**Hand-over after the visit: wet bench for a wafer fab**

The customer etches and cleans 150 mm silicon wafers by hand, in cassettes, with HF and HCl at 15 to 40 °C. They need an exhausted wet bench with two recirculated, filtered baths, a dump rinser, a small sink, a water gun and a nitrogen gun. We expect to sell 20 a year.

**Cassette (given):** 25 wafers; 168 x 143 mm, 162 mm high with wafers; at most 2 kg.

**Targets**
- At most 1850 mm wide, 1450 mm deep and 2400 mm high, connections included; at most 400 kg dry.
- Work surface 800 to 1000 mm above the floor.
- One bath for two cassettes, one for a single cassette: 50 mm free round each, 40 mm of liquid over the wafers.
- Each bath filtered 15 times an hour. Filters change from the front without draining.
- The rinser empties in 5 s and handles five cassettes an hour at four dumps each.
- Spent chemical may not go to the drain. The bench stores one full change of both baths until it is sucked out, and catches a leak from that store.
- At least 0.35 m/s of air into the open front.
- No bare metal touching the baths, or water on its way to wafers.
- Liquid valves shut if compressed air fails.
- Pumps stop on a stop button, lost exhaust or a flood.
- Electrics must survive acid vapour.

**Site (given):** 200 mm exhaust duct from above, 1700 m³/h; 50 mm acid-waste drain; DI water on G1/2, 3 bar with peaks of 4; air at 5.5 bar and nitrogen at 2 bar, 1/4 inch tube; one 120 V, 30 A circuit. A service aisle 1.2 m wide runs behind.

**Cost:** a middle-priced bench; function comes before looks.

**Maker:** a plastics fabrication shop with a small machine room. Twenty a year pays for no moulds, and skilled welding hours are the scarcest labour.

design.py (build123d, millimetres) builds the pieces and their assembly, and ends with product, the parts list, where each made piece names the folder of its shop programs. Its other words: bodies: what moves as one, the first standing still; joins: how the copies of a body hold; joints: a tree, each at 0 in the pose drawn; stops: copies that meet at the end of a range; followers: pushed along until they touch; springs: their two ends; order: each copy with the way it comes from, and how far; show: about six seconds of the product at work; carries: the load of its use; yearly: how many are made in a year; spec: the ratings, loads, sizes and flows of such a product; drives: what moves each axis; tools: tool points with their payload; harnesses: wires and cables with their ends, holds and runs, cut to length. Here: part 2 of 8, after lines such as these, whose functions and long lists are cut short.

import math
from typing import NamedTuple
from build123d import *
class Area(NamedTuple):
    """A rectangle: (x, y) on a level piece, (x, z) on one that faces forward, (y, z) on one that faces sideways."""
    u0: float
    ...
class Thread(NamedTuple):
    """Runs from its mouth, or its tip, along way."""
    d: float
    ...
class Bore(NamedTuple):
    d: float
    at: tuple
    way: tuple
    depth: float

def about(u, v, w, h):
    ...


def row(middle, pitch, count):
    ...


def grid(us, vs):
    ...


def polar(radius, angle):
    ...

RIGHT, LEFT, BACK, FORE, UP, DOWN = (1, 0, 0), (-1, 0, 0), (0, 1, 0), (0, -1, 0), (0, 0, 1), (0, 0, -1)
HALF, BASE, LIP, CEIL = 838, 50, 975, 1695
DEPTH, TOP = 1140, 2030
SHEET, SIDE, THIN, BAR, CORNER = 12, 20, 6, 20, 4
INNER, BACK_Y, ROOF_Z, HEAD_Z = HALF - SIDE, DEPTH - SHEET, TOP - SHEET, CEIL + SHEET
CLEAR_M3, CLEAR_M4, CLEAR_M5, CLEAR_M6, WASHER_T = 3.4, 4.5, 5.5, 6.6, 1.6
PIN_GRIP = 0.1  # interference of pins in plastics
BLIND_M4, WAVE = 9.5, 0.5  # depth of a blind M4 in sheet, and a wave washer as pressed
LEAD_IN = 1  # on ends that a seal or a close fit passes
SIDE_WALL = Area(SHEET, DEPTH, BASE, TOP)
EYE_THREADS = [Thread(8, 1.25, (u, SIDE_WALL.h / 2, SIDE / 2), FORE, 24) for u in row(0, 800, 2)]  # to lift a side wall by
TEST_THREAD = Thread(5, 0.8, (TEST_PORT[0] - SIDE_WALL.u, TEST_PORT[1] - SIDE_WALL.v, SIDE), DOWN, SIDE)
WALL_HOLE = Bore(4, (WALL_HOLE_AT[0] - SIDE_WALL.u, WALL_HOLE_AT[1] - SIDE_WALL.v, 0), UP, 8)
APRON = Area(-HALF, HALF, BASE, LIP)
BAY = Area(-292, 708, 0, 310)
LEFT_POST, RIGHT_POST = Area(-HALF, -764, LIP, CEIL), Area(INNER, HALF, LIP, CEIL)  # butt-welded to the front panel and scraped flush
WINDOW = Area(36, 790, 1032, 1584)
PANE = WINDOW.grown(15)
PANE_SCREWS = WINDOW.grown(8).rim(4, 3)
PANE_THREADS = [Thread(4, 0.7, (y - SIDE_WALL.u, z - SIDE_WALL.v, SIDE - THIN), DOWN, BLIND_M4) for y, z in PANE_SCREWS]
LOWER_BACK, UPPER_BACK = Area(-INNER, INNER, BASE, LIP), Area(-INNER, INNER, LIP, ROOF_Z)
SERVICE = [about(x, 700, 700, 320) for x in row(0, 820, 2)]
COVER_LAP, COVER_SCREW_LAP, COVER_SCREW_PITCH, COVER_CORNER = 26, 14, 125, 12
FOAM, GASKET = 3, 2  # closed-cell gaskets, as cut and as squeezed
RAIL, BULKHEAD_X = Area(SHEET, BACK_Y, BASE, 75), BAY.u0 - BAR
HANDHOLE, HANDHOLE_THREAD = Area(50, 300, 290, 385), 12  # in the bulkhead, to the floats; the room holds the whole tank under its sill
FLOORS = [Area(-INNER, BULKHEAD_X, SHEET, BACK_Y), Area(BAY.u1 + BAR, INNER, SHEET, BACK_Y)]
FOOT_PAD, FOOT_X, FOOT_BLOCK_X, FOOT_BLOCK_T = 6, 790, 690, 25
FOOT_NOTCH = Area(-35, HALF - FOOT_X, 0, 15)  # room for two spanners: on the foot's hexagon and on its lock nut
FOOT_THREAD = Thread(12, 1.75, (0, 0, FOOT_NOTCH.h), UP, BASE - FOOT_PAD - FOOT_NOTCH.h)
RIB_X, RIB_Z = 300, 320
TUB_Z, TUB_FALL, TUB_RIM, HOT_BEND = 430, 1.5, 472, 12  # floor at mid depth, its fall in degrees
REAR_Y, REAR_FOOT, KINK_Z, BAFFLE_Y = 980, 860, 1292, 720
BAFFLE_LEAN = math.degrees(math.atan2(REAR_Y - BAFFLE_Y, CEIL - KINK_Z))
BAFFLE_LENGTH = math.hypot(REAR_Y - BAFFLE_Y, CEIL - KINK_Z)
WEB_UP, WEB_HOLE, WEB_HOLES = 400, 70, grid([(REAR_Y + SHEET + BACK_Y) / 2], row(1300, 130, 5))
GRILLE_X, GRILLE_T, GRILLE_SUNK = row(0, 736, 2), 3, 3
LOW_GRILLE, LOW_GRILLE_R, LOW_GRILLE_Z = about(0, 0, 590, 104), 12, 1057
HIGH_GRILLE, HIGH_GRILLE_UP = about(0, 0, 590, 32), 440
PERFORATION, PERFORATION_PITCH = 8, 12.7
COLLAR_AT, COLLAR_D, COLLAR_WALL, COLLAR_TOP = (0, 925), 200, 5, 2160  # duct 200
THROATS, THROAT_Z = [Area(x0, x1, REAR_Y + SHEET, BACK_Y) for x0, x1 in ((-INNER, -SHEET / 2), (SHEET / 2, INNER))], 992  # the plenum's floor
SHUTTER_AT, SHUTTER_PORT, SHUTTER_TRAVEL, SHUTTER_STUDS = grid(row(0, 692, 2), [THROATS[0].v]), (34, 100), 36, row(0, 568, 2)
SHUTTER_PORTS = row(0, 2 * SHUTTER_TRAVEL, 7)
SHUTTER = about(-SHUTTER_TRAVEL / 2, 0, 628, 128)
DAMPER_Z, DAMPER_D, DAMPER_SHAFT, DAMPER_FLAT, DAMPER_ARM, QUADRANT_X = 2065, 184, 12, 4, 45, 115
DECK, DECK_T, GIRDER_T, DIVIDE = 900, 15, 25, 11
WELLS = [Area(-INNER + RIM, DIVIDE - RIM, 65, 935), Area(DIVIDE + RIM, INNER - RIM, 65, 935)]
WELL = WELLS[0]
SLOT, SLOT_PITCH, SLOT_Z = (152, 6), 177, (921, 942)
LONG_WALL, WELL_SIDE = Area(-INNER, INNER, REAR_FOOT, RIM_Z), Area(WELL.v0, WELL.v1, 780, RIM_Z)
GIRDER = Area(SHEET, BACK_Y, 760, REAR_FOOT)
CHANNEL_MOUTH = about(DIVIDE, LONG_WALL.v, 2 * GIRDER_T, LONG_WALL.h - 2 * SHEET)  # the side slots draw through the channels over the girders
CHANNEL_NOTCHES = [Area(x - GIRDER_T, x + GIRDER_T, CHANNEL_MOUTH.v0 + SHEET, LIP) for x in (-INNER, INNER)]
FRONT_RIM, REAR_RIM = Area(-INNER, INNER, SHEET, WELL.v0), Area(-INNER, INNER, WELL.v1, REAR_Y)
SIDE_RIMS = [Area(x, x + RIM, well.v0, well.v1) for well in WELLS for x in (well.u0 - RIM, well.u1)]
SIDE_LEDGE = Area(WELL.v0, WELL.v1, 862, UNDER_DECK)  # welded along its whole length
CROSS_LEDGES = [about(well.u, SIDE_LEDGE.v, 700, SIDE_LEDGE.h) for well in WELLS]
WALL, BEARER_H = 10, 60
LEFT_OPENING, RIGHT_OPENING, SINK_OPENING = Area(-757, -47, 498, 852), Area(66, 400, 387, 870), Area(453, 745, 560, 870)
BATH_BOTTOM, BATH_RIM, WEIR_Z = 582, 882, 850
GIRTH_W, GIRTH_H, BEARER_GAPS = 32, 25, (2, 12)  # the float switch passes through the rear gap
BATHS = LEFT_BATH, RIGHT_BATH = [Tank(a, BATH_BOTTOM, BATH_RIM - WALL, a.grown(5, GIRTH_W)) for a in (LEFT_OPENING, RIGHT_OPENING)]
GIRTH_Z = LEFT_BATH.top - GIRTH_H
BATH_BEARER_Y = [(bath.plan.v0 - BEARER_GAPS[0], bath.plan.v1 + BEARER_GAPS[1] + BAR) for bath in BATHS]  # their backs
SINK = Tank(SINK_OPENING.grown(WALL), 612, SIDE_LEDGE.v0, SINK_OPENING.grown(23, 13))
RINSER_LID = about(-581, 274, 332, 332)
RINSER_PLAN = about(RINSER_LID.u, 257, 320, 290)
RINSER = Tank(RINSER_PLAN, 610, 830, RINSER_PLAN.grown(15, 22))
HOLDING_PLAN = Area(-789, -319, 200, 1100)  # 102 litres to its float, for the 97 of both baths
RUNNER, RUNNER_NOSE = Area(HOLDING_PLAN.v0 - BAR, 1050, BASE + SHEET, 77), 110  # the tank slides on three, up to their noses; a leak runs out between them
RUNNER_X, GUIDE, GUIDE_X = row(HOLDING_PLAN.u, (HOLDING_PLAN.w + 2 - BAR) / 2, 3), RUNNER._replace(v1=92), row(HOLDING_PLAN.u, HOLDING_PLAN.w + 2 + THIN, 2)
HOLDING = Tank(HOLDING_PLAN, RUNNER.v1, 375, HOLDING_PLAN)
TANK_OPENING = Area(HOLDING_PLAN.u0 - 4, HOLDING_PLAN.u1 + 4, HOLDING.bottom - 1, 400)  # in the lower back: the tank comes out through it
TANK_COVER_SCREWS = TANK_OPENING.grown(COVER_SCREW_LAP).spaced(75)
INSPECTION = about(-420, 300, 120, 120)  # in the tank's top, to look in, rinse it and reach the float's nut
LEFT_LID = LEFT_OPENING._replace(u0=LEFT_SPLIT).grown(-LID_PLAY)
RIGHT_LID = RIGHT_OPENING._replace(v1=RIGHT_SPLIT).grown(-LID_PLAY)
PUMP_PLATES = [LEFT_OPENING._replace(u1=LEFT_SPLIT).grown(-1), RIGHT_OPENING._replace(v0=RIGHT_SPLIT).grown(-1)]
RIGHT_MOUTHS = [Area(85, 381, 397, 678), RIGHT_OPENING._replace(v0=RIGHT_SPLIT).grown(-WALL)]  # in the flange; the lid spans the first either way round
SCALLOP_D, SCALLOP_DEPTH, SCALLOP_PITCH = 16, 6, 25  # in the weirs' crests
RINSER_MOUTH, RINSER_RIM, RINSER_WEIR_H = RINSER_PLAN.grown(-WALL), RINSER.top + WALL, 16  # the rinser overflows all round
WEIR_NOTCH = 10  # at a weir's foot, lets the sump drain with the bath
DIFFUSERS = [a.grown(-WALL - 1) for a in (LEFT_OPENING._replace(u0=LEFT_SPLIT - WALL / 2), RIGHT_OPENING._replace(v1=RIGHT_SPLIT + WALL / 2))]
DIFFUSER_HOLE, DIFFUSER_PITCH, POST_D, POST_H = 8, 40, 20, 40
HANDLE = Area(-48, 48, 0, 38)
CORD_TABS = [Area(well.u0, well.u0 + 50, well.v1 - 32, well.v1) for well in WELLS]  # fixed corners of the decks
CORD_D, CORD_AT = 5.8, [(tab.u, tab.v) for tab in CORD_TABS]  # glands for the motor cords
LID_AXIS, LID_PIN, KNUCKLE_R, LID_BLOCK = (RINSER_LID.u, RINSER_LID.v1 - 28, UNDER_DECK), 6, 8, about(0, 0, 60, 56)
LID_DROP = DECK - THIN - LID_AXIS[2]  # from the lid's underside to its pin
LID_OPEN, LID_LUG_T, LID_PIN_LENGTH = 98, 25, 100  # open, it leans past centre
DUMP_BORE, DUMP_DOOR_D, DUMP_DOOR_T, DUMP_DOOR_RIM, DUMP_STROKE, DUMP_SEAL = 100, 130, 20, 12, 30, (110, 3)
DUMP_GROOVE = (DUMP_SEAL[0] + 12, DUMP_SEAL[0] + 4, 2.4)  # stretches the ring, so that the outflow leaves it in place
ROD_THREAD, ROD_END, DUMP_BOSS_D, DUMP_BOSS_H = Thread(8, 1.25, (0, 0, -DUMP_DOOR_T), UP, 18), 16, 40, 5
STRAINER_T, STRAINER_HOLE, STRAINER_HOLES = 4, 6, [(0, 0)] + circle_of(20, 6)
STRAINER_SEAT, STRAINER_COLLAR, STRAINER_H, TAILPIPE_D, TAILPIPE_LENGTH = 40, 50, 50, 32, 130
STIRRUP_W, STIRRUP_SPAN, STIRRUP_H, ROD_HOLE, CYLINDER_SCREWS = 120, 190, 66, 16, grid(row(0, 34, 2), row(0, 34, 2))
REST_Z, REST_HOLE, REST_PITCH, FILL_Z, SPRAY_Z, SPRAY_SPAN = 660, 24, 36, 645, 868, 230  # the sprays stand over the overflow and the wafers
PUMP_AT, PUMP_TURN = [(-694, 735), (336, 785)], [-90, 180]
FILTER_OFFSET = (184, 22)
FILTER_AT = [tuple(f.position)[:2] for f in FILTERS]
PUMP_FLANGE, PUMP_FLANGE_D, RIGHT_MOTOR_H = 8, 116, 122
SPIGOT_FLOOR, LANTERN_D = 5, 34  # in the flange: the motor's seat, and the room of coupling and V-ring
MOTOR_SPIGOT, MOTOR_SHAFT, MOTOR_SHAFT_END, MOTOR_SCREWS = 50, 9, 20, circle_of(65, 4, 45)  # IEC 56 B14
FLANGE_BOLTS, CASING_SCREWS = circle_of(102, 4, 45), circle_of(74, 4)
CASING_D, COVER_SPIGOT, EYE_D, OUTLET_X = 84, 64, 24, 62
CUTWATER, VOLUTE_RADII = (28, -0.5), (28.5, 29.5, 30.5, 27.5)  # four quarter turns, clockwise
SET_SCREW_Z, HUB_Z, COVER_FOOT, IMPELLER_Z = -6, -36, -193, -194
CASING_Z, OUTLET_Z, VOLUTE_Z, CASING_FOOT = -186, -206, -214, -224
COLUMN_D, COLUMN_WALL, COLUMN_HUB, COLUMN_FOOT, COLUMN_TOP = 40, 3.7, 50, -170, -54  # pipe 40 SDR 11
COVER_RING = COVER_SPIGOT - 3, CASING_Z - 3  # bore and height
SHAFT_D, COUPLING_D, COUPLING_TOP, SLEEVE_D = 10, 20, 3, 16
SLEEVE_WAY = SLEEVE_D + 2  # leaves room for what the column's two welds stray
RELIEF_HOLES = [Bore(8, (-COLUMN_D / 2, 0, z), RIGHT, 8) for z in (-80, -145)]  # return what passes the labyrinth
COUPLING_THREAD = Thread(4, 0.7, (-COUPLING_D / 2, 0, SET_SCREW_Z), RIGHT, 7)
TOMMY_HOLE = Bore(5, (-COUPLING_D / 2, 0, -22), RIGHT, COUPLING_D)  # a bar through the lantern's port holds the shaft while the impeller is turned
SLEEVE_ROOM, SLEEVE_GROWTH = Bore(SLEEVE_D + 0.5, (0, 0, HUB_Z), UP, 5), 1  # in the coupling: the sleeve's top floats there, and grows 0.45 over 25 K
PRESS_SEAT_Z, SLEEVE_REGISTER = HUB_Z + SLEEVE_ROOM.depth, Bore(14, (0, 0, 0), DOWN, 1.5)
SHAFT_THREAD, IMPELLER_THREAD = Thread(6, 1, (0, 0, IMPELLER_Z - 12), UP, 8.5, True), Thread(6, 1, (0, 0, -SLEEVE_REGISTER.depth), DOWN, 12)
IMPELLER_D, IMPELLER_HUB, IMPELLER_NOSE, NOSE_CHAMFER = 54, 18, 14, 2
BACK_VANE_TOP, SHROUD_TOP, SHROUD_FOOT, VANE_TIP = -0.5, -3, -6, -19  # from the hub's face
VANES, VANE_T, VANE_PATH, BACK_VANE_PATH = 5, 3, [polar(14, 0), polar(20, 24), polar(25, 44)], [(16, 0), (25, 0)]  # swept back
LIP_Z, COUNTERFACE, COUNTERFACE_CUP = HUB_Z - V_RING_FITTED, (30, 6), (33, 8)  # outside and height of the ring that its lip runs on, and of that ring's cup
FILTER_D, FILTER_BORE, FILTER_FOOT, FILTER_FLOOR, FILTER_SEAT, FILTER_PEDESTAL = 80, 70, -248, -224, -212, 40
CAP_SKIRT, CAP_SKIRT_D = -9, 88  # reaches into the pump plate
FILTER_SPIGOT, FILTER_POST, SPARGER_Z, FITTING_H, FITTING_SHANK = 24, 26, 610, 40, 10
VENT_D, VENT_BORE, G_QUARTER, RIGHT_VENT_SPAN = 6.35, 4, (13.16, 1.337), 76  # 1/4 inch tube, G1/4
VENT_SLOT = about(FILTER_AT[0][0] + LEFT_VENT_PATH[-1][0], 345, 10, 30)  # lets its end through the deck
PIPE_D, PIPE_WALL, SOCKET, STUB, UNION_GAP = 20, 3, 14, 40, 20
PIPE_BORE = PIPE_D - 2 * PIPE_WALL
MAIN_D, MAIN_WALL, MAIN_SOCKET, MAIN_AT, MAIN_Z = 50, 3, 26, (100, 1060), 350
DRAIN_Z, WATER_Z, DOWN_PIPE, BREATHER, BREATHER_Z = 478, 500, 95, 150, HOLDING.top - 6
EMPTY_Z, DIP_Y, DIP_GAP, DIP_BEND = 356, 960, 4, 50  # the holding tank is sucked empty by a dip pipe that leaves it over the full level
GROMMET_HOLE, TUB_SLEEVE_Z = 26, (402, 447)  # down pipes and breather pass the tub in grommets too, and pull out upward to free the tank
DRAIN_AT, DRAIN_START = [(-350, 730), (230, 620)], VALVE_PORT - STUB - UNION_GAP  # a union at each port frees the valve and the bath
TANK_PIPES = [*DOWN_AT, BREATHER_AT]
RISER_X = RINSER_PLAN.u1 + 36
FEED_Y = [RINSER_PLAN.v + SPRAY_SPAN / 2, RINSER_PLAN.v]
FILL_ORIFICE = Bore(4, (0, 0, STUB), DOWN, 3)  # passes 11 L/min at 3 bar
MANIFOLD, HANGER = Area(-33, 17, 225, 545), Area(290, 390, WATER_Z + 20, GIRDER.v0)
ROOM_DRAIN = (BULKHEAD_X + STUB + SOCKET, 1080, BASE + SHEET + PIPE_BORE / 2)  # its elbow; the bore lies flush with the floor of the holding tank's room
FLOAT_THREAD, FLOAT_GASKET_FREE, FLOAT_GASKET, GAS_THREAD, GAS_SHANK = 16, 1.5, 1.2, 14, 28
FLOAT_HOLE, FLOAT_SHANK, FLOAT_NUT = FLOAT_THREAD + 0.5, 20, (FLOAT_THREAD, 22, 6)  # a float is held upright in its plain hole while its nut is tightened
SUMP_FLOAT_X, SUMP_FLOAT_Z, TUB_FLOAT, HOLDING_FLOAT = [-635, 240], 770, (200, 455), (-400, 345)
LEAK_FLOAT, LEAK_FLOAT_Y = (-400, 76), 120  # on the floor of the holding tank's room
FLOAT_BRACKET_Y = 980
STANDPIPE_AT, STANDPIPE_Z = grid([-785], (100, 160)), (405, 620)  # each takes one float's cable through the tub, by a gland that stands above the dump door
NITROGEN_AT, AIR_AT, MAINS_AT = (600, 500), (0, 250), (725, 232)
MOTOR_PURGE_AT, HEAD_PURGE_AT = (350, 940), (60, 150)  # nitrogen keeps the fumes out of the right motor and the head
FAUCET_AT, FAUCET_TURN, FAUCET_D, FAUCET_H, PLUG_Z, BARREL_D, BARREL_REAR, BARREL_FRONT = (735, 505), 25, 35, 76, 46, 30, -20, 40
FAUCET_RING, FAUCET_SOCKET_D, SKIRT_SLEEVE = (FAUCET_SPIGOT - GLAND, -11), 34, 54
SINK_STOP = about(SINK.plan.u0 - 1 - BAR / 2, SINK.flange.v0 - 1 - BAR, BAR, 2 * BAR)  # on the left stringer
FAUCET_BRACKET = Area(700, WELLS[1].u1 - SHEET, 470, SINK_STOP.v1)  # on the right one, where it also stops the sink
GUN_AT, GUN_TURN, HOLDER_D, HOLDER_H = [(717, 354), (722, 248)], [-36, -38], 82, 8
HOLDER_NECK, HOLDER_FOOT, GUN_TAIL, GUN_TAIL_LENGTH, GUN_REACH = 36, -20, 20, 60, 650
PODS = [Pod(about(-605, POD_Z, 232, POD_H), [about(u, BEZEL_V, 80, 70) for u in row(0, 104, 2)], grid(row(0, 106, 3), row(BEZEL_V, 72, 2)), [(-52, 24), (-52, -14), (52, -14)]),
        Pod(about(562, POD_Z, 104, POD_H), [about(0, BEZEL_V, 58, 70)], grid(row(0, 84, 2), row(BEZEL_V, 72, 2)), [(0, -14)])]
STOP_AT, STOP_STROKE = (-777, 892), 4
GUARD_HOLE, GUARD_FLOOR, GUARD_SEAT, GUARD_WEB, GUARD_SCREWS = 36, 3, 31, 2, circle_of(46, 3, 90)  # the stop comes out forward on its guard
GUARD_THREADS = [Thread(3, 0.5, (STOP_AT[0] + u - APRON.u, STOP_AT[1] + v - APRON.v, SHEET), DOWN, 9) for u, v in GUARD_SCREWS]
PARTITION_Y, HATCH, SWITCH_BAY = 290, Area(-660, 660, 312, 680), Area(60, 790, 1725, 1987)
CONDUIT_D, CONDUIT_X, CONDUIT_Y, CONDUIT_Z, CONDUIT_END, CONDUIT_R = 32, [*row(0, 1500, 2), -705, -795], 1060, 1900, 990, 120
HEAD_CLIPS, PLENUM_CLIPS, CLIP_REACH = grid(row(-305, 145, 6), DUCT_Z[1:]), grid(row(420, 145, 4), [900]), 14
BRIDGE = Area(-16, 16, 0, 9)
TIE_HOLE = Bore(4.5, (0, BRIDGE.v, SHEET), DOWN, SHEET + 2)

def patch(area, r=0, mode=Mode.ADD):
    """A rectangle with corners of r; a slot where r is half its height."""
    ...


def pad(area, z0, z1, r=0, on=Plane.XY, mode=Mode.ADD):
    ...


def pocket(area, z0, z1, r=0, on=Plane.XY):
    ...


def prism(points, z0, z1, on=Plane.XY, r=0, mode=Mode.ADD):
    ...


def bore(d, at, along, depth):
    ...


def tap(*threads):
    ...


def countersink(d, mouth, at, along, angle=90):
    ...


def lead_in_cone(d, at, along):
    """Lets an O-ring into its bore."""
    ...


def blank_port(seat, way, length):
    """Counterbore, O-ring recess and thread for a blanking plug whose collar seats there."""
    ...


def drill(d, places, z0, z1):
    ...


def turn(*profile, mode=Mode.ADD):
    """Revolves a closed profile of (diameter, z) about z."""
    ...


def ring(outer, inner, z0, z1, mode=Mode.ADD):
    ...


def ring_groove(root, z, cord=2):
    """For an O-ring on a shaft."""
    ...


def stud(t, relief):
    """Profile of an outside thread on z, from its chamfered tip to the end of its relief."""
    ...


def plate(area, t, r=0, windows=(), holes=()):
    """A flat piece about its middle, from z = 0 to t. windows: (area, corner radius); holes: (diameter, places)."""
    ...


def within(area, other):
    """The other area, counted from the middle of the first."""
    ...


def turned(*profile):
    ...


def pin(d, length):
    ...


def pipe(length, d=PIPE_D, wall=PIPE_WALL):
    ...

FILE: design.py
def coil(spring):
    return pipe(spring["fitted_length"], spring["outer"], spring["wire"])


def bent_pipe(path, radius, d=PIPE_D, inside=PIPE_BORE):
    """A pipe that leaves the origin along z and follows the corners."""
    with BuildPart() as part:
        with BuildLine():
            FilletPolyline(*path, radius=radius)
        with BuildSketch():
            Circle(d / 2)
            Circle(inside / 2, mode=Mode.SUBTRACT)
        sweep()
    return part.part


def crook(rise, radius, fall, d, inside):
    """A pipe that rises, turns over toward +x, and falls."""
    with BuildPart() as part:
        with BuildLine(Plane.XZ):
            Line((0, 0), (0, rise))
            ThreePointArc((0, rise), (radius, rise + radius), (2 * radius, rise))
            Line((2 * radius, rise), (2 * radius, rise - fall))
        with BuildSketch():
            Circle(d / 2)
            Circle(inside / 2, mode=Mode.SUBTRACT)
        sweep()
    return part.part


def level(area, z):
    """Places a plate with its underside at z."""
    return Pos(area.u, area.v, z)


def facing(area, y):
    """Places a plate upright, with its back at y."""
    return Pos(area.u, y, area.v) * Rot(90, 0, 0)


def sideways(area, x):
    """Places a plate upright, with its left face at x."""
    return Location(Plane((x, area.u, area.v), x_dir=BACK, z_dir=RIGHT))


def pointing(at, way):
    """Places a piece with its z along way."""
    return Location(Plane(at, x_dir=BACK if way[0] else RIGHT, z_dir=way))


# ======== Cabinet
def make_front_panel():
    reliefs = [corner for pod in PODS for corner in pod.opening.grown(-1).rim(2, 2)]  # filled by the pods' welds
    with BuildPart() as part:
        add(plate(APRON, SHEET, windows=[(BAY, CORNER)] + [(pod.opening, 0) for pod in PODS], holes=[(GUARD_HOLE, [STOP_AT]), (3.2, reliefs)]))
        tap(*GUARD_THREADS)
    return part.part


def make_left_post():
    return plate(LEFT_POST, SHEET)


def make_right_post():
    return plate(RIGHT_POST, SHEET)


def make_left_wall():
    with BuildPart() as part:
        add(plate(SIDE_WALL, SIDE))
        tap(TEST_THREAD, *EYE_THREADS)
    return part.part


def make_right_wall():
    with BuildPart() as part:
        add(plate(SIDE_WALL, SIDE, windows=[(WINDOW, CORNER)]))
        pocket(within(SIDE_WALL, PANE.grown(1)), SIDE - THIN, SIDE, 6)
        tap(*PANE_THREADS, *EYE_THREADS)
        bore(*WALL_HOLE)
    return part.part


def make_window_pane():
    return plate(PANE, THIN, 6, holes=[(CLEAR_M5, PANE_SCREWS)])


def cover_screws(opening):
    return opening.grown(COVER_SCREW_LAP).spaced(COVER_SCREW_PITCH)


TANK_COVER_THREADS = [Thread(4, 0.7, (x, z - LOWER_BACK.v, 0), UP, BLIND_M4) for x, z in TANK_COVER_SCREWS]  # blind, so that no leak follows them


def lower_back_blank():
    ports = [(PIPE_D + 0.4, [(MANIFOLD.u, WATER_Z), ROOM_DRAIN[::2]]), (MAIN_D + 0.4, [(MAIN_AT[0], MAIN_Z)]),
             (GAS_THREAD, [NITROGEN_AT, MOTOR_PURGE_AT])]
    with BuildPart() as part:
        add(plate(LOWER_BACK, SHEET, windows=[(a, COVER_CORNER) for a in SERVICE] + [(TANK_OPENING, CORNER)], holes=[(5, cover_screws(a)) for a in SERVICE] + ports))
        drill(6, [(x, z - LOWER_BACK.v) for x, z in PLENUM_CLIPS], SHEET - 9, SHEET)
    return part.part


def make_lower_back():
    with BuildPart() as part:
        add(lower_back_blank())
        tap(*TANK_COVER_THREADS)
    return part.part


def make_upper_back():
    return plate(UPPER_BACK, SHEET)


def cover(opening):
    return plate(opening.grown(COVER_LAP), THIN, COVER_CORNER, holes=[(CLEAR_M5, cover_screws(opening))])


def gasket(opening):
    return plate(opening.grown(COVER_LAP), FOAM, COVER_CORNER, [(opening, COVER_CORNER)], [(CLEAR_M5, cover_screws(opening))])


def make_service_cover():
    return cover(SERVICE[0])


def make_service_gasket():
    return gasket(SERVICE[0])


def make_tank_cover():
    return plate(TANK_OPENING.grown(COVER_LAP), WALL, COVER_CORNER, holes=[(CLEAR_M4, TANK_COVER_SCREWS), (GROMMET_HOLE, [(HOLDING_PLAN.u, EMPTY_Z)])])


def make_tank_gasket():
    return plate(TANK_OPENING.grown(COVER_LAP), FOAM, COVER_CORNER, [(TANK_OPENING, CORNER)], [(CLEAR_M4, TANK_COVER_SCREWS)])


def make_tank_runner():
    nose = Area(RUNNER.u0, HOLDING_PLAN.v0, RUNNER.v0, RUNNER_NOSE)
    with BuildPart() as part:
        with BuildSketch() as outline:
            for area in (RUNNER, nose):
                patch(within(RUNNER, area))
            fillet(outline.vertices().sort_by_distance((nose.u1 - RUNNER.u, RUNNER.h / 2))[0], 2 * CORNER)
        extrude(amount=BAR)
    return part.part


def make_tank_guide():
    return plate(GUIDE, THIN)


def make_left_floor():
    return plate(FLOORS[0], SHEET)


def make_right_floor():
    return plate(FLOORS[1], SHEET)


def make_base_rail():
    return plate(RAIL, BAR)


def make_foot_block():
    with BuildPart() as part:
        pad(Area(FOOT_BLOCK_X - FOOT_X, FOOT_NOTCH.u1, -FOOT_BLOCK_T / 2, FOOT_BLOCK_T / 2), 0, BASE - FOOT_PAD)
        pocket(FOOT_NOTCH._replace(u1=FOOT_NOTCH.u1 + BAR, v0=-BAR), -FOOT_BLOCK_T / 2, FOOT_BLOCK_T / 2, 2 * CORNER, Plane.XZ)
        tap(FOOT_THREAD)
    return part.part


def tub_floor(y):
    return TUB_Z - (y - DEPTH / 2) * math.tan(math.radians(TUB_FALL))


def under_tub(foot):
    """A wall from that height up to the tub's sloping underside, counted from the bench's front and the wall's foot."""
    prism([(SHEET, 0), (BACK_Y, 0)] + [(y, tub_floor(y) - SHEET - foot) for y in (BACK_Y, SHEET)], 0, BAR)


def make_tub_rib():
    with BuildPart() as part:
        under_tub(RIB_Z)
    return part.part


def make_base_bulkhead():
    """Carries the tub, and makes the holding tank's room a second containment."""
    opening = about(HANDHOLE.u, HANDHOLE.v - BASE, HANDHOLE.w, HANDHOLE.h)
    with BuildPart() as part:
        under_tub(BASE)
        pocket(opening, 0, BAR, COVER_CORNER)
        drill(5, cover_screws(opening), BAR - HANDHOLE_THREAD, BAR)
        drill(PIPE_D + 0.4, [(ROOM_DRAIN[1], ROOM_DRAIN[2] - BASE)], 0, BAR)
    return part.part


def make_bulkhead_cover():
    return cover(HANDHOLE)


def make_bulkhead_gasket():
    return gasket(HANDHOLE)


TUB_HOLES = [(MAIN_D + 0.5, MAIN_AT)] + [(CONDUIT_D + 0.5, at) for at in STANDPIPE_AT + TANK_PIPES]


def make_tub():
    """Hot-bent tray; the origin is the middle of its floor."""
    normal = Vector(0, *polar(1, 90 - TUB_FALL))
    with BuildPart() as part:
        for inset, mode in ((0, Mode.ADD), (SHEET, Mode.SUBTRACT)):
            ends = SHEET + inset, BACK_Y - inset
            with BuildSketch(Plane.YZ) as section:
                Polygon(*[(y - DEPTH / 2, tub_floor(y) - TUB_Z - SHEET + inset) for y in ends],
                        *[(y - DEPTH / 2, TUB_RIM - TUB_Z) for y in ends[::-1]], align=None)
                fillet(section.vertices().sort_by(Axis.Y)[:2], HOT_BEND + SHEET - inset)
            extrude(amount=INNER, both=True, mode=mode)
        for d, (x, y) in TUB_HOLES:
            bore(d, Vector(x, y - DEPTH / 2, tub_floor(y) - TUB_Z - SHEET / 2) - normal * SHEET, normal, 2 * SHEET)
    return part.part


FLOAT_BRACKET = about(*TUB_FLOAT, 40, 40)._replace(v0=tub_floor(FLOAT_BRACKET_Y - SHEET))
LEAK_BRACKET = about(*LEAK_FLOAT, 40, 40)._replace(v0=BASE + SHEET)


def make_float_bracket():
    return plate(FLOAT_BRACKET, SHEET, holes=[(FLOAT_HOLE, [TUB_FLOAT])])


def make_leak_bracket():
    return plate(LEAK_BRACKET, SHEET, holes=[(FLOAT_HOLE, [LEAK_FLOAT])])


def make_standpipe():
    return pipe(STANDPIPE_Z[1] - STANDPIPE_Z[0], CONDUIT_D)


STANDPIPE_THREAD = Thread(12, 1.5, (0, 0, THIN), DOWN, 2 * THIN)


def make_standpipe_cap():
    spigot = CONDUIT_D - 2 * PIPE_WALL - 0.4
    with BuildPart() as part:
        turn((0, -THIN), (spigot - 2, -THIN), (spigot, 1 - THIN), (spigot, 0), (CONDUIT_D, 0), (CONDUIT_D, THIN), (0, THIN))
        tap(STANDPIPE_THREAD)
    return part.part


def make_tub_sleeve():
    return pipe(TUB_SLEEVE_Z[1] - TUB_SLEEVE_Z[0], GROMMET_HOLE + 2 * PIPE_WALL)


def make_tie_bridge():
    with BuildPart() as part:
        with BuildSketch() as outline:
            patch(BRIDGE)
            chamfer(outline.vertices().group_by(Axis.Y)[-1], 4)
        extrude(amount=SHEET)
        bore(*TIE_HOLE)
    return part.part


# ======== Exhaust
BAFFLE = Plane(Rot(90 + BAFFLE_LEAN, 0, 0))  # its front face, from the kink


def make_rear_wall():
    """Hot-bent wall and baffle; the origin is the middle of the kink."""
    with BuildPart() as part:
        with BuildLine(Plane.YZ):
            FilletPolyline((0, REAR_FOOT - KINK_Z), (0, 0), polar(BAFFLE_LENGTH, 90 + BAFFLE_LEAN), radius=HOT_BEND)
        with BuildSketch(Plane.XY.offset(REAR_FOOT - KINK_Z)):
            patch(Area(-INNER, INNER, 0, SHEET))
        sweep()
        for x in GRILLE_X:
            pocket(about(x, LOW_GRILLE_Z - KINK_Z, LOW_GRILLE.w, LOW_GRILLE.h), -SHEET, 0, LOW_GRILLE_R, Plane.XZ)
            pocket(about(x, HIGH_GRILLE_UP, HIGH_GRILLE.w, HIGH_GRILLE.h), -SHEET - 1, 1, HIGH_GRILLE.h / 2, BAFFLE)
    return part.part


def make_plenum_web():
    """Keeps rear wall and back apart against the exhaust's suction; the origin is the kink."""
    back, foot, knee = BACK_Y - REAR_Y, LIP - KINK_Z, Vector(SHEET, SHEET * math.tan(math.radians(BAFFLE_LEAN / 2)))
    tip = knee + Vector(polar(WEB_UP, 90 + BAFFLE_LEAN))
    with BuildPart() as part:
        with BuildSketch() as outline:
            Polygon((SHEET, foot), (back, foot), (back, tip.Y), tip, knee, align=None)
            fillet(outline.vertices().sort_by_distance(knee)[0], HOT_BEND + SHEET)
        extrude(amount=SHEET)
        drill(WEB_HOLE, [(y - REAR_Y, z - KINK_Z) for y, z in WEB_HOLES], 0, SHEET)
    return part.part


def grille(area, r):
    """Perforated on a 60 degree stagger."""
    core, columns = area.grown(-r), row(0, PERFORATION_PITCH * math.sin(math.pi / 3), 53)
    places = [(u, v) for k, u in enumerate(columns) for v in row(0, PERFORATION_PITCH, 9 + k % 2)
              if math.hypot(max(abs(u) - core.u1, 0), max(abs(v) - core.v1, 0)) < r - PERFORATION / 2 - 2]
    return plate(area.grown(-0.1), GRILLE_T, r, holes=[(PERFORATION, places)])


def make_low_grille():
    return grille(LOW_GRILLE, LOW_GRILLE_R)


def make_high_grille():
    return grille(HIGH_GRILLE, HIGH_GRILLE.h / 2)


def make_exhaust_collar():
    with BuildPart() as part:
        ring(COLLAR_D, COLLAR_D - 2 * COLLAR_WALL, 0, COLLAR_TOP - ROOF_Z)
        bore(DAMPER_SHAFT + 0.3, (-COLLAR_D, 0, DAMPER_Z - ROOF_Z), RIGHT, 2 * COLLAR_D)
    return part.part


def throat(area, at):
    """The air from under the deck passes it on its way up; it also stays the conduits."""
    x, y = at
    conduits = [(u, CONDUIT_Y) for u in CONDUIT_X if area.u0 < u < area.u1]
    return plate(area, SHEET, windows=[(about(x + u, y, *SHUTTER_PORT), THIN) for u in SHUTTER_PORTS],
                 holes=[(CONDUIT_D + 0.4, conduits), (6, [(x + u, y) for u in SHUTTER_STUDS])])


def make_left_throat():
    return throat(THROATS[0], SHUTTER_AT[0])


def make_right_throat():
    return throat(THROATS[1], SHUTTER_AT[1])


def make_shutter():
    """Shares the draw between a well's slots and the grilles."""
    ports = [(about(u, 0, *SHUTTER_PORT), THIN) for u in SHUTTER_PORTS]
    guides = [(about(u + SHUTTER.u, 0, SHUTTER_TRAVEL + CLEAR_M6, CLEAR_M6), CLEAR_M6 / 2) for u in SHUTTER_STUDS]
    return plate(SHUTTER, THIN, THIN, ports + guides)


def make_pressure_tap():
    """Leads the plenum's suction past the lamp to the exhaust switch."""
    return pipe(BAFFLE_Y - PARTITION_Y - SHEET)


def make_damper_shaft():
    with BuildPart() as part:
        ring(DAMPER_SHAFT, 0, -COLLAR_D / 2 - 4, QUADRANT_X + 2 * THIN)
        pocket(Area(DAMPER_FLAT, 10, -10, 10), -DAMPER_D / 2 - 1, DAMPER_D / 2 + 1)
    return part.part


def make_damper_blade():
    return turned((0, 0), (DAMPER_D, 0), (DAMPER_D, GRILLE_T), (0, GRILLE_T))


def make_damper_lever():
    return plate(about(0, 0, 24, DAMPER_ARM + 24), THIN, 10, holes=[(DAMPER_SHAFT + 0.2, [(0, -DAMPER_ARM / 2)]), (CLEAR_M6, [(0, DAMPER_ARM / 2)])])


def make_damper_quadrant():
    with BuildPart() as part:
        with BuildSketch():
            patch(Area(-20, DAMPER_ARM + 15, TOP - DAMPER_Z, DAMPER_ARM + 15), CORNER)
            Circle(DAMPER_SHAFT / 2 + 0.25, mode=Mode.SUBTRACT)
            SlotArc(Edge.make_circle(DAMPER_ARM, start_angle=0, end_angle=90), CLEAR_M6, mode=Mode.SUBTRACT)
        extrude(amount=THIN)
    return part.part


# ======== Deck wells
def slots(middles):
    return [(about(u, z, *SLOT), SLOT[1] / 2) for u, z in grid(middles, SLOT_Z)]


def make_well_wall():
    mouths = [(mouth, THIN) for mouth in (CHANNEL_MOUTH, *CHANNEL_NOTCHES)]
    return plate(LONG_WALL, SHEET, windows=slots(row(WELL.u, SLOT_PITCH, 4) + row(-WELL.u, SLOT_PITCH, 4)) + mouths)


def make_well_side():
    return plate(WELL_SIDE, SHEET, windows=slots(row(WELL.v, SLOT_PITCH, 4)))


def make_deck_girder():
    return plate(GIRDER, GIRDER_T)


def make_front_rim():
    return plate(FRONT_RIM, SHEET)


def make_rear_rim():
    return plate(REAR_RIM, SHEET)


def make_side_rim():
    return plate(SIDE_RIMS[0], SHEET)


def make_side_ledge():
    return plate(SIDE_LEDGE, SHEET)


def make_cross_ledge():
    return plate(CROSS_LEDGES[0], SHEET)


def bearer(well, top=GIRTH_Z):
    return Area(well.u0, well.u1, top - BEARER_H, top)


STRINGER = Area(BATH_BEARER_Y[1][0], BATH_BEARER_Y[1][1] - BAR, GIRTH_Z - BEARER_H, SINK.top)


def make_left_bearer():
    return plate(bearer(WELLS[0]), BAR)


def make_right_bearer():
    return plate(bearer(WELLS[1]), BAR)


def make_sink_stringer():
    return plate(STRINGER, BAR)


def make_sink_stop():
    return plate(SINK_STOP, WALL)


def make_faucet_bracket():
    return plate(FAUCET_BRACKET, BAR, holes=[(FAUCET_SOCKET_D + 0.4, [FAUCET_AT])])


def make_cord_tab():
    return plate(CORD_TABS[0], SHEET, CORNER, holes=[(12, CORD_AT[:1])])


def cord_notch(tab):
    return Area(tab.u0 - BAR, tab.u1 + 1, tab.v0 - 1, tab.v1 + BAR), CORNER


def make_left_deck():
    rinser = RINSER_LID.grown(1.5)._replace(v1=RINSER_LID.v1 + 4.5)  # the lid's tail swings down through the wider gap
    return plate(WELLS[0].grown(-1), DECK_T, windows=[(LEFT_OPENING, CORNER), (rinser, 18), (VENT_SLOT, CORNER), cord_notch(CORD_TABS[0])])


def make_right_deck():
    return plate(WELLS[1].grown(-1), DECK_T, windows=[(RIGHT_OPENING, CORNER), (SINK_OPENING, CORNER), cord_notch(CORD_TABS[1])],
                 holes=[(SKIRT_SLEEVE + 4, [FAUCET_AT]), (HOLDER_NECK + 0.2, GUN_AT)])


# ======== Tanks; the origin of a body is the middle of its underside
def trough(width, height, r, x0, x1, on=Plane.YZ, mode=Mode.ADD):
    """A section with two round lower corners."""
    with BuildSketch(on.offset(x0)) as section:
        patch(Area(-width / 2, width / 2, 0, height))
        fillet(section.vertices().sort_by(Axis.Y)[:2], r)
    extrude(section.sketch, x1 - x0, mode=mode)


def channel(length, width, height):
    """Sheet hot-bent to a U along x."""
    trough(width, height, HOT_BEND + WALL, -length / 2, length / 2)
    trough(width - 2 * WALL, height, HOT_BEND, -length / 2, length / 2, Plane.YZ.shift_origin((0, 0, WALL)), Mode.SUBTRACT)


def tank_body(tank, floor_holes=(), rear_holes=(), front_holes=()):
    """floor_holes: (d, x, y); the others: (d, x, z), all as placed in the bench."""
    plan = tank.plan
    with BuildPart() as part:
        channel(plan.w - 2 * WALL, plan.h, tank.top - tank.bottom)
        for d, x, y in floor_holes:
            bore(d, (x - plan.u, y - plan.v, 0), UP, WALL)
        for d, x, z in rear_holes:
            bore(d, (x - plan.u, plan.h / 2, z - tank.bottom), FORE, WALL)
        for d, x, z in front_holes:
            bore(d, (x - plan.u, -plan.h / 2, z - tank.bottom), BACK, WALL)
    return part.part


def tank_end(tank):
    with BuildPart() as part:
        trough(tank.plan.h, tank.top - tank.bottom, HOT_BEND + WALL, 0, WALL, Plane.XY)
    return part.part


def tank_flange(tank):
    return plate(tank.flange, WALL, windows=[(tank.plan.grown(-WALL), CORNER)])


def girths(bath):
    """Bars under the flange: they keep the front and rear walls straight, and the bath hangs by them."""
    return [about(bath.plan.u, y, bath.flange.w, GIRTH_W) for y in row(bath.plan.v, bath.plan.h + GIRTH_W, 2)]


def diffuser(area):
    """Spreads the sparger's flow and carries the cassette; of PVDF, as PP would float."""
    places = grid(*[row(middle, DIFFUSER_PITCH, int(size / DIFFUSER_PITCH)) for middle, size in ((area.u, area.w), (area.v, area.h))])
    return plate(area, THIN, THIN, holes=[(DIFFUSER_HOLE, places)])


def scallops(width, crest, t):
    """Even out the overflow along a weir."""
    drill(SCALLOP_D, grid(row(0, SCALLOP_PITCH, int(width / SCALLOP_PITCH) - 1), [crest + SCALLOP_D / 2]), 0, t)


def weir(width, sparger):
    floor = BATH_BOTTOM + WALL
    with BuildPart() as part:
        trough(width - 0.2, WEIR_Z + SCALLOP_DEPTH - floor, HOT_BEND, 0, WALL, Plane.XY)
        scallops(width, WEIR_Z - floor, WALL)
        drill(PIPE_D + 0.4, [(sparger, SPARGER_Z - floor)], 0, WALL)
        drill(WEIR_NOTCH, [(0, 0)], 0, WALL)
    return part.part


def make_left_bath_body():
    return tank_body(LEFT_BATH, [(PIPE_D + 0.4, *DRAIN_AT[0])], [(FLOAT_HOLE, SUMP_FLOAT_X[0], SUMP_FLOAT_Z)])


def make_left_bath_end():
    return tank_end(LEFT_BATH)


def make_left_bath_flange():
    return tank_flange(LEFT_BATH)


def make_left_girth():
    return plate(girths(LEFT_BATH)[0], GIRTH_H)


def make_left_diffuser():
    return diffuser(DIFFUSERS[0])


def make_left_weir():
    return weir(LEFT_OPENING.h - 2 * WALL, FILTER_AT[0][1] - LEFT_OPENING.v)


def make_right_bath_body():
    return tank_body(RIGHT_BATH, [(PIPE_D + 0.4, *DRAIN_AT[1])], [(FLOAT_HOLE, SUMP_FLOAT_X[1], SUMP_FLOAT_Z)])


def make_right_bath_end():
    return tank_end(RIGHT_BATH)


def make_right_bath_flange():
    """A bridge over the weir carries the lid's rear edge and the pump plate's front."""
    return plate(RIGHT_BATH.flange, WALL, windows=[(mouth, CORNER) for mouth in RIGHT_MOUTHS])


def make_right_girth():
    return plate(girths(RIGHT_BATH)[0], GIRTH_H)


def make_right_diffuser():
    return diffuser(DIFFUSERS[1])


def make_right_weir():
    width = RIGHT_OPENING.w - 2 * WALL
    with BuildPart() as part:
        add(weir(width, FILTER_AT[1][0] - RIGHT_OPENING.u))
        for u in row(0, width - 0.2 - HOT_BEND, 2):  # square corners against the flat ends
            pad(about(u, HOT_BEND / 2, HOT_BEND, HOT_BEND), 0, WALL)
    return part.part


def make_diffuser_post():
    return pin(POST_D, POST_H)


def make_sink_body():
    return tank_body(SINK, [(STRAINER_SEAT, SINK.plan.u, SINK.plan.v)])


def make_sink_end():
    return tank_end(SINK)


def make_sink_flange():
    return tank_flange(SINK)


def make_sink_strainer():
    spigot, socket = STRAINER_SEAT - 0.2, TAILPIPE_D + 2 * PIPE_WALL
    with BuildPart() as part:
        turn((0, 0), (spigot, 0), (spigot, -WALL), (STRAINER_COLLAR, -WALL), (STRAINER_COLLAR, -WALL - THIN), (socket, -WALL - THIN), (socket, -STRAINER_H),
             (TAILPIPE_D, -STRAINER_H), (TAILPIPE_D, -STRAINER_T), (0, -STRAINER_T))
        drill(STRAINER_HOLE, STRAINER_HOLES, -STRAINER_T, 0)
    return part.part


def make_sink_tailpipe():
    """Leads the sink's water down to the tub's floor without a splash."""
    return pipe(TAILPIPE_LENGTH, TAILPIPE_D)


def make_holding_body():
    return tank_body(HOLDING, rear_holes=[(PIPE_D + 0.4, HOLDING_PLAN.u, EMPTY_Z)], front_holes=[(FLOAT_HOLE, *HOLDING_FLOAT)])


def make_holding_end():
    return tank_end(HOLDING)


def make_holding_top():
    return plate(HOLDING_PLAN, WALL, windows=[(INSPECTION, COVER_CORNER)], holes=[(GROMMET_HOLE, TANK_PIPES), (5, cover_screws(INSPECTION))])


def make_inspection_cover():
    return cover(INSPECTION)


def make_inspection_gasket():
    return gasket(INSPECTION)


def make_rinser_body():
    return tank_body(RINSER, [(DUMP_BORE, RINSER_PLAN.u, RINSER_PLAN.v)])


def make_rinser_end():
    return tank_end(RINSER)


def make_rinser_inlet_end():
    with BuildPart() as part:
        add(tank_end(RINSER))
        drill(PIPE_D + 0.4, [(0, FILL_Z - RINSER.bottom)], 0, WALL)
    return part.part


def make_rinser_flange():
    return tank_flange(RINSER)

def rinser_weir(length):
    with BuildPart() as part:
        pad(Area(-length / 2, length / 2, 0, RINSER_WEIR_H), 0, THIN)
        scallops(length, RINSER_WEIR_H - SCALLOP_DEPTH, THIN)
    return part.part


def make_long_rinser_weir():
    return rinser_weir(RINSER_MOUTH.w + 2 * THIN)


def make_short_rinser_weir():
    return rinser_weir(RINSER_MOUTH.h)


def make_cassette_rest():
    return plate(about(0, 0, RINSER_PLAN.w, RINSER_PLAN.h).grown(-WALL - 0.1), THIN, holes=[(REST_HOLE, grid(row(0, REST_PITCH, 8), row(0, REST_PITCH, 7)))])


SPRAY_START, SPRAY_BEND, SPRAY_DIP, SPRAY_PITCH = RISER_X - SOCKET, 50, 35, 50
SPRAY_REACH = SPRAY_START - RINSER_PLAN.u0 - 30
SPRAY_PATH = [(0, 0, 0), (0, 0, SPRAY_REACH), (SPRAY_SPAN, 0, SPRAY_REACH), (SPRAY_SPAN, 0, 0)]
SPRAY_THREADS = [Thread(5, 0.8, tuple(Vector(x, 0, z) + Vector(polar(PIPE_D / 2, angle))), (*polar(-1, angle), 0), PIPE_WALL + 1)
                 for x, angle in ((0, -SPRAY_DIP), (SPRAY_SPAN, 180 + SPRAY_DIP)) for z in row(SPRAY_START - RINSER_PLAN.u, SPRAY_PITCH, 3)]
SPRAY_RING = Location(Plane((SPRAY_START, FEED_Y[0], SPRAY_Z), x_dir=FORE, z_dir=LEFT))
SPRAY_NOZZLES = [SPRAY_RING * Location(Plane(t.at, x_dir=UP, z_dir=-Vector(t.way))) for t in SPRAY_THREADS]
SPRAY_POSTS, SPRAY_POST_X = [Area(*row(y, 32, 2), RINSER_RIM, SPRAY_Z + 16) for y in row(RINSER_PLAN.v, SPRAY_SPAN, 2)], RINSER_MOUTH.u1 + THIN + 1


def make_spray_ring():
    with BuildPart() as part:
        add(bent_pipe(SPRAY_PATH, SPRAY_BEND))
        tap(*SPRAY_THREADS)
    return part.part


def make_spray_post():
    return plate(SPRAY_POSTS[0], WALL, holes=[(PIPE_D + 0.4, [(SPRAY_POSTS[0].u, SPRAY_Z)])])


def make_fill_nozzle():
    with BuildPart() as part:
        ring(PIPE_D, 0, 0, STUB)
        drill(PIPE_BORE, [(0, 0)], 0, STUB - FILL_ORIFICE.depth)
        bore(*FILL_ORIFICE)
    return part.part


def make_dump_stirrup():
    with BuildPart() as part:
        channel(STIRRUP_W, STIRRUP_SPAN, STIRRUP_H)
        drill(ROD_HOLE, [(0, 0)], 0, WALL)
        drill(CLEAR_M5, CYLINDER_SCREWS, 0, WALL)
    return part.part


def make_dump_door():
    outer, inner, depth = DUMP_GROOVE
    underside = DUMP_DOOR_D - 2 * (DUMP_DOOR_T - DUMP_DOOR_RIM)
    with BuildPart() as part:
        turn((0, DUMP_BOSS_H), (DUMP_BOSS_D - 2 * DUMP_BOSS_H, DUMP_BOSS_H), (DUMP_BOSS_D, 0), (DUMP_DOOR_D - 2, 0), (DUMP_DOOR_D, -1),
             (DUMP_DOOR_D, -DUMP_DOOR_RIM), (underside, -DUMP_DOOR_T), (0, -DUMP_DOOR_T))
        ring(outer, inner, -depth, 0, Mode.SUBTRACT)
        tap(ROD_THREAD)
    return part.part


def make_left_lid():
    return plate(LEFT_LID, THIN, CORNER)


def make_right_lid():
    return plate(RIGHT_LID, THIN, CORNER)


def make_rinser_lid():
    return plate(RINSER_LID, THIN, 20)


def make_lid_handle():
    with BuildPart() as part:
        trough(HANDLE.w, HANDLE.h, 6, -THIN / 2, THIN / 2, Plane.XY)
    return part.part


def make_lid_block():
    with BuildPart() as part:
        pad(LID_BLOCK, -KNUCKLE_R, LID_DROP)
        bore(LID_PIN + 0.2, (LID_BLOCK.u0, 0, 0), RIGHT, LID_BLOCK.w)
    return part.part


def make_lid_lug():
    """The open lid's tail leans on its back."""
    foot = RINSER_RIM - LID_AXIS[2]
    lean = math.radians(LID_OPEN - 90)
    back = [(LID_DROP / math.cos(lean) + z * math.tan(lean), z) for z in (foot, -KNUCKLE_R)]
    with BuildPart() as part:
        prism([(RINSER_MOUTH.v1 + THIN + 1 - LID_AXIS[1], foot), *back, (KNUCKLE_R, 0), (-KNUCKLE_R, 0)], 0, LID_LUG_T)
        ring(2 * KNUCKLE_R, 0, 0, LID_LUG_T)
        drill(LID_PIN - PIN_GRIP, [(0, 0)], 0, LID_LUG_T)
    return part.part


LID_REST = Area(RINSER_LID.u - 60, RINSER_LID.u + 60, RINSER_RIM, DECK - THIN)


def make_lid_rest():
    return plate(LID_REST, THIN)


def make_lid_pin():
    """Of PVDF, as the rinse water splashes it."""
    return knurled_pin(LID_PIN, LID_PIN_LENGTH, 0, 15)


# ======== Pumps and filters
def pump_plate(k, more=()):
    x, y = PUMP_AT[k]
    return plate(PUMP_PLATES[k], WALL, CORNER, holes=[(CASING_D + 2, [(x, y)]), (5, [(x + u, y + v) for u, v in FLANGE_BOLTS]),
                                                      (CAP_SKIRT_D + 2, [FILTER_AT[k]]), *more])


def make_left_pump_plate():
    return pump_plate(0)


def make_right_pump_plate():
    return pump_plate(1, [(8, [(FILTER_AT[1][0] + RIGHT_VENT_SPAN, FILTER_AT[1][1])])])


LANTERN_SPOT, LANTERN_RECESS, LANTERN_THREAD = blank_port((1.5 - COLUMN_HUB / 2, 0, TOMMY_HOLE.at[2]), RIGHT, 7)


def make_pump_flange():
    """Carries the motor; the V-ring's counterface is pushed into the floor of its bore."""
    cup, floor, mouth = COUNTERFACE_CUP[0], LIP_Z - COUNTERFACE_CUP[1], COLUMN_TOP - SOCKET
    with BuildPart() as part:
        turn((MOTOR_SPIGOT + 1.1, PUMP_FLANGE), (PUMP_FLANGE_D - 2, PUMP_FLANGE), (PUMP_FLANGE_D, PUMP_FLANGE - 1), (PUMP_FLANGE_D, 0), (COLUMN_HUB, 0),
             (COLUMN_HUB, mouth + 1), (COLUMN_HUB - 2, mouth), (COLUMN_D + 2, mouth), (COLUMN_D, mouth + 1), (COLUMN_D, COLUMN_TOP), (SLEEVE_WAY, COLUMN_TOP),
             (SLEEVE_WAY, floor), (cup, floor), (cup, LIP_Z), (LANTERN_D, LIP_Z + 1.5 * LEAD_IN), (LANTERN_D, SPIGOT_FLOOR),
             (MOTOR_SPIGOT + 0.1, SPIGOT_FLOOR), (MOTOR_SPIGOT + 0.1, PUMP_FLANGE - 0.5))
        drill(CLEAR_M5, MOTOR_SCREWS + FLANGE_BOLTS, 0, PUMP_FLANGE)
        bore(*LANTERN_SPOT)
        bore(*LANTERN_RECESS)
        tap(LANTERN_THREAD)
    return part.part


def make_pump_column():
    with BuildPart() as part:
        ring(COLUMN_D, COLUMN_D - 2 * COLUMN_WALL, COLUMN_FOOT, COLUMN_TOP)
        for relief in RELIEF_HOLES:
            bore(*relief)
    return part.part


def make_pump_cover():
    """Closes the casing; its bore is the labyrinth's fixed half."""
    mouth, spigot = COLUMN_FOOT + SOCKET, COVER_SPIGOT - 0.2
    with BuildPart() as part:
        turn((SLEEVE_WAY, COVER_FOOT), (spigot - LEAD_IN, COVER_FOOT), (spigot, COVER_FOOT + LEAD_IN), (spigot, CASING_Z), (CASING_D, CASING_Z),
             (CASING_D, CASING_Z + WALL), (COLUMN_HUB, CASING_Z + WALL), (COLUMN_HUB, mouth - 1), (COLUMN_HUB - 2, mouth), (COLUMN_D + 2, mouth),
             (COLUMN_D, mouth - 1), (COLUMN_D, COLUMN_FOOT), (SLEEVE_WAY + 2, COLUMN_FOOT), (SLEEVE_WAY, COLUMN_FOOT - 1))
        ring_groove(*COVER_RING)
        drill(CLEAR_M4, CASING_SCREWS, CASING_Z, CASING_Z + WALL)
    return part.part


CASING_OUTLET = Bore(PIPE_BORE, (OUTLET_X, FILTER_OFFSET[1], OUTLET_Z), LEFT, OUTLET_X - 8)
CASING_THREADS = [Thread(4, 0.7, (*at, CASING_Z), DOWN, 12) for at in CASING_SCREWS]


def make_pump_casing():
    with BuildPart() as part:
        with BuildSketch(Plane.XY.offset(CASING_FOOT)) as outline:
            Circle(CASING_D / 2)
            patch(Area(0, OUTLET_X, FILTER_OFFSET[1] - 16, CASING_D / 2))
            fillet(outline.vertices().sort_by_distance((CASING_D / 2, FILTER_OFFSET[1] - 16))[0], 9)
        extrude(amount=CASING_Z - CASING_FOOT)
        with BuildSketch(Plane.XY.offset(VOLUTE_Z)):
            with BuildLine():
                start, heading = CUTWATER, (0, -1)
                for radius in VOLUTE_RADII:
                    quarter = JernArc(start, heading, radius, -90)
                    start, heading = quarter @ 1, quarter % 1
                Line(start, CUTWATER)
            make_face()
        extrude(amount=CASING_Z - VOLUTE_Z, dir=UP, mode=Mode.SUBTRACT)
        drill(COVER_SPIGOT, [(0, 0)], COVER_FOOT - 0.5, CASING_Z)
        lead_in_cone(COVER_SPIGOT, (0, 0, CASING_Z), DOWN)
        drill(EYE_D, [(0, 0)], CASING_FOOT, VOLUTE_Z)
        countersink(EYE_D, EYE_D + 2 * CORNER, (0, 0, CASING_FOOT), UP)
        bore(*CASING_OUTLET)
        bore(PIPE_D, CASING_OUTLET.at, LEFT, SOCKET)
        tap(*CASING_THREADS)
    return part.part


def impeller_blank():
    """The recess in the hub centres the sleeve; the shaft's shoulder seats on its floor."""
    with BuildPart() as part:
        turn((0, VANE_TIP), (IMPELLER_D, VANE_TIP), (IMPELLER_D, BACK_VANE_TOP), (IMPELLER_HUB, BACK_VANE_TOP), (IMPELLER_HUB, 0), (0, 0))
        bore(*SLEEVE_REGISTER)
        tap(IMPELLER_THREAD)
    return part.part


def make_impeller():
    with BuildPart() as part:
        add(impeller_blank())
        ring(IMPELLER_D, IMPELLER_NOSE, VANE_TIP, SHROUD_FOOT, Mode.SUBTRACT)
        ring(IMPELLER_D, IMPELLER_HUB, SHROUD_TOP, 0, Mode.SUBTRACT)
        chamfer(part.edges().sort_by(Axis.Z)[0], NOSE_CHAMFER)
        with BuildSketch(Plane.XY.offset(VANE_TIP)):
            with PolarLocations(0, VANES):
                SlotArc(Edge.make_three_point_arc(*VANE_PATH), VANE_T)
        extrude(amount=SHROUD_FOOT - VANE_TIP, dir=UP)
        with BuildSketch(Plane.XY.offset(SHROUD_TOP)):
            with PolarLocations(sum(x for x, _ in BACK_VANE_PATH) / 2, VANES):
                SlotCenterToCenter(math.dist(*BACK_VANE_PATH), VANE_T)
        extrude(amount=BACK_VANE_TOP - SHROUD_TOP)
    return part.part


def make_shaft_coupling():
    with BuildPart() as part:
        ring(COUPLING_D, MOTOR_SHAFT, HUB_Z, COUPLING_TOP)
        chamfer(part.edges().filter_by(GeomType.CIRCLE), 0.3)
        bore(*SLEEVE_ROOM)
        countersink(MOTOR_SHAFT, MOTOR_SHAFT + 0.6, (0, 0, PRESS_SEAT_Z), UP)
        bore(*TOMMY_HOLE)
        tap(COUPLING_THREAD)
    return part.part


def make_pump_shaft():
    """Ground bar, pressed into the coupling up to its shoulder; the motor's shaft butts on its end, which sets the impeller's height."""
    seat, top = MOTOR_SHAFT + 0.03, PUMP_FLANGE - MOTOR_SHAFT_END
    shoulder = SHAFT_THREAD.end.Z + 2
    return turned((0, SHAFT_THREAD.at[2]), *stud(SHAFT_THREAD, 2), (SHAFT_D - 0.6, shoulder), (SHAFT_D, shoulder + 0.3), (SHAFT_D, PRESS_SEAT_Z),
                  (seat, PRESS_SEAT_Z), (seat, top - 1.5), (seat - LEAD_IN, top), (0, top))


def make_shaft_sleeve():
    """Welded to the impeller and dressed flush, it shuts the shaft off from the bath up to the dry side of the V-ring."""
    way, spigot, foot, top = SHAFT_D + 0.2, SLEEVE_REGISTER.d - 0.1, -SLEEVE_REGISTER.depth + 0.3, PRESS_SEAT_Z - SLEEVE_GROWTH - IMPELLER_Z
    with BuildPart() as part:
        turn((way, foot), (spigot, foot), (spigot, 0), (SLEEVE_D, 0), (SLEEVE_D, top - 3), (SLEEVE_D - 2, top), (way, top))
        for z in row(12, 5, 4):  # labyrinth
            ring(SLEEVE_D, SLEEVE_D - 2, z - 1, z + 1, Mode.SUBTRACT)
    return part.part


def make_discharge_pipe():
    return pipe(FILTER_OFFSET[0] - FILTER_BORE / 2 + 2 - OUTLET_X + SOCKET)
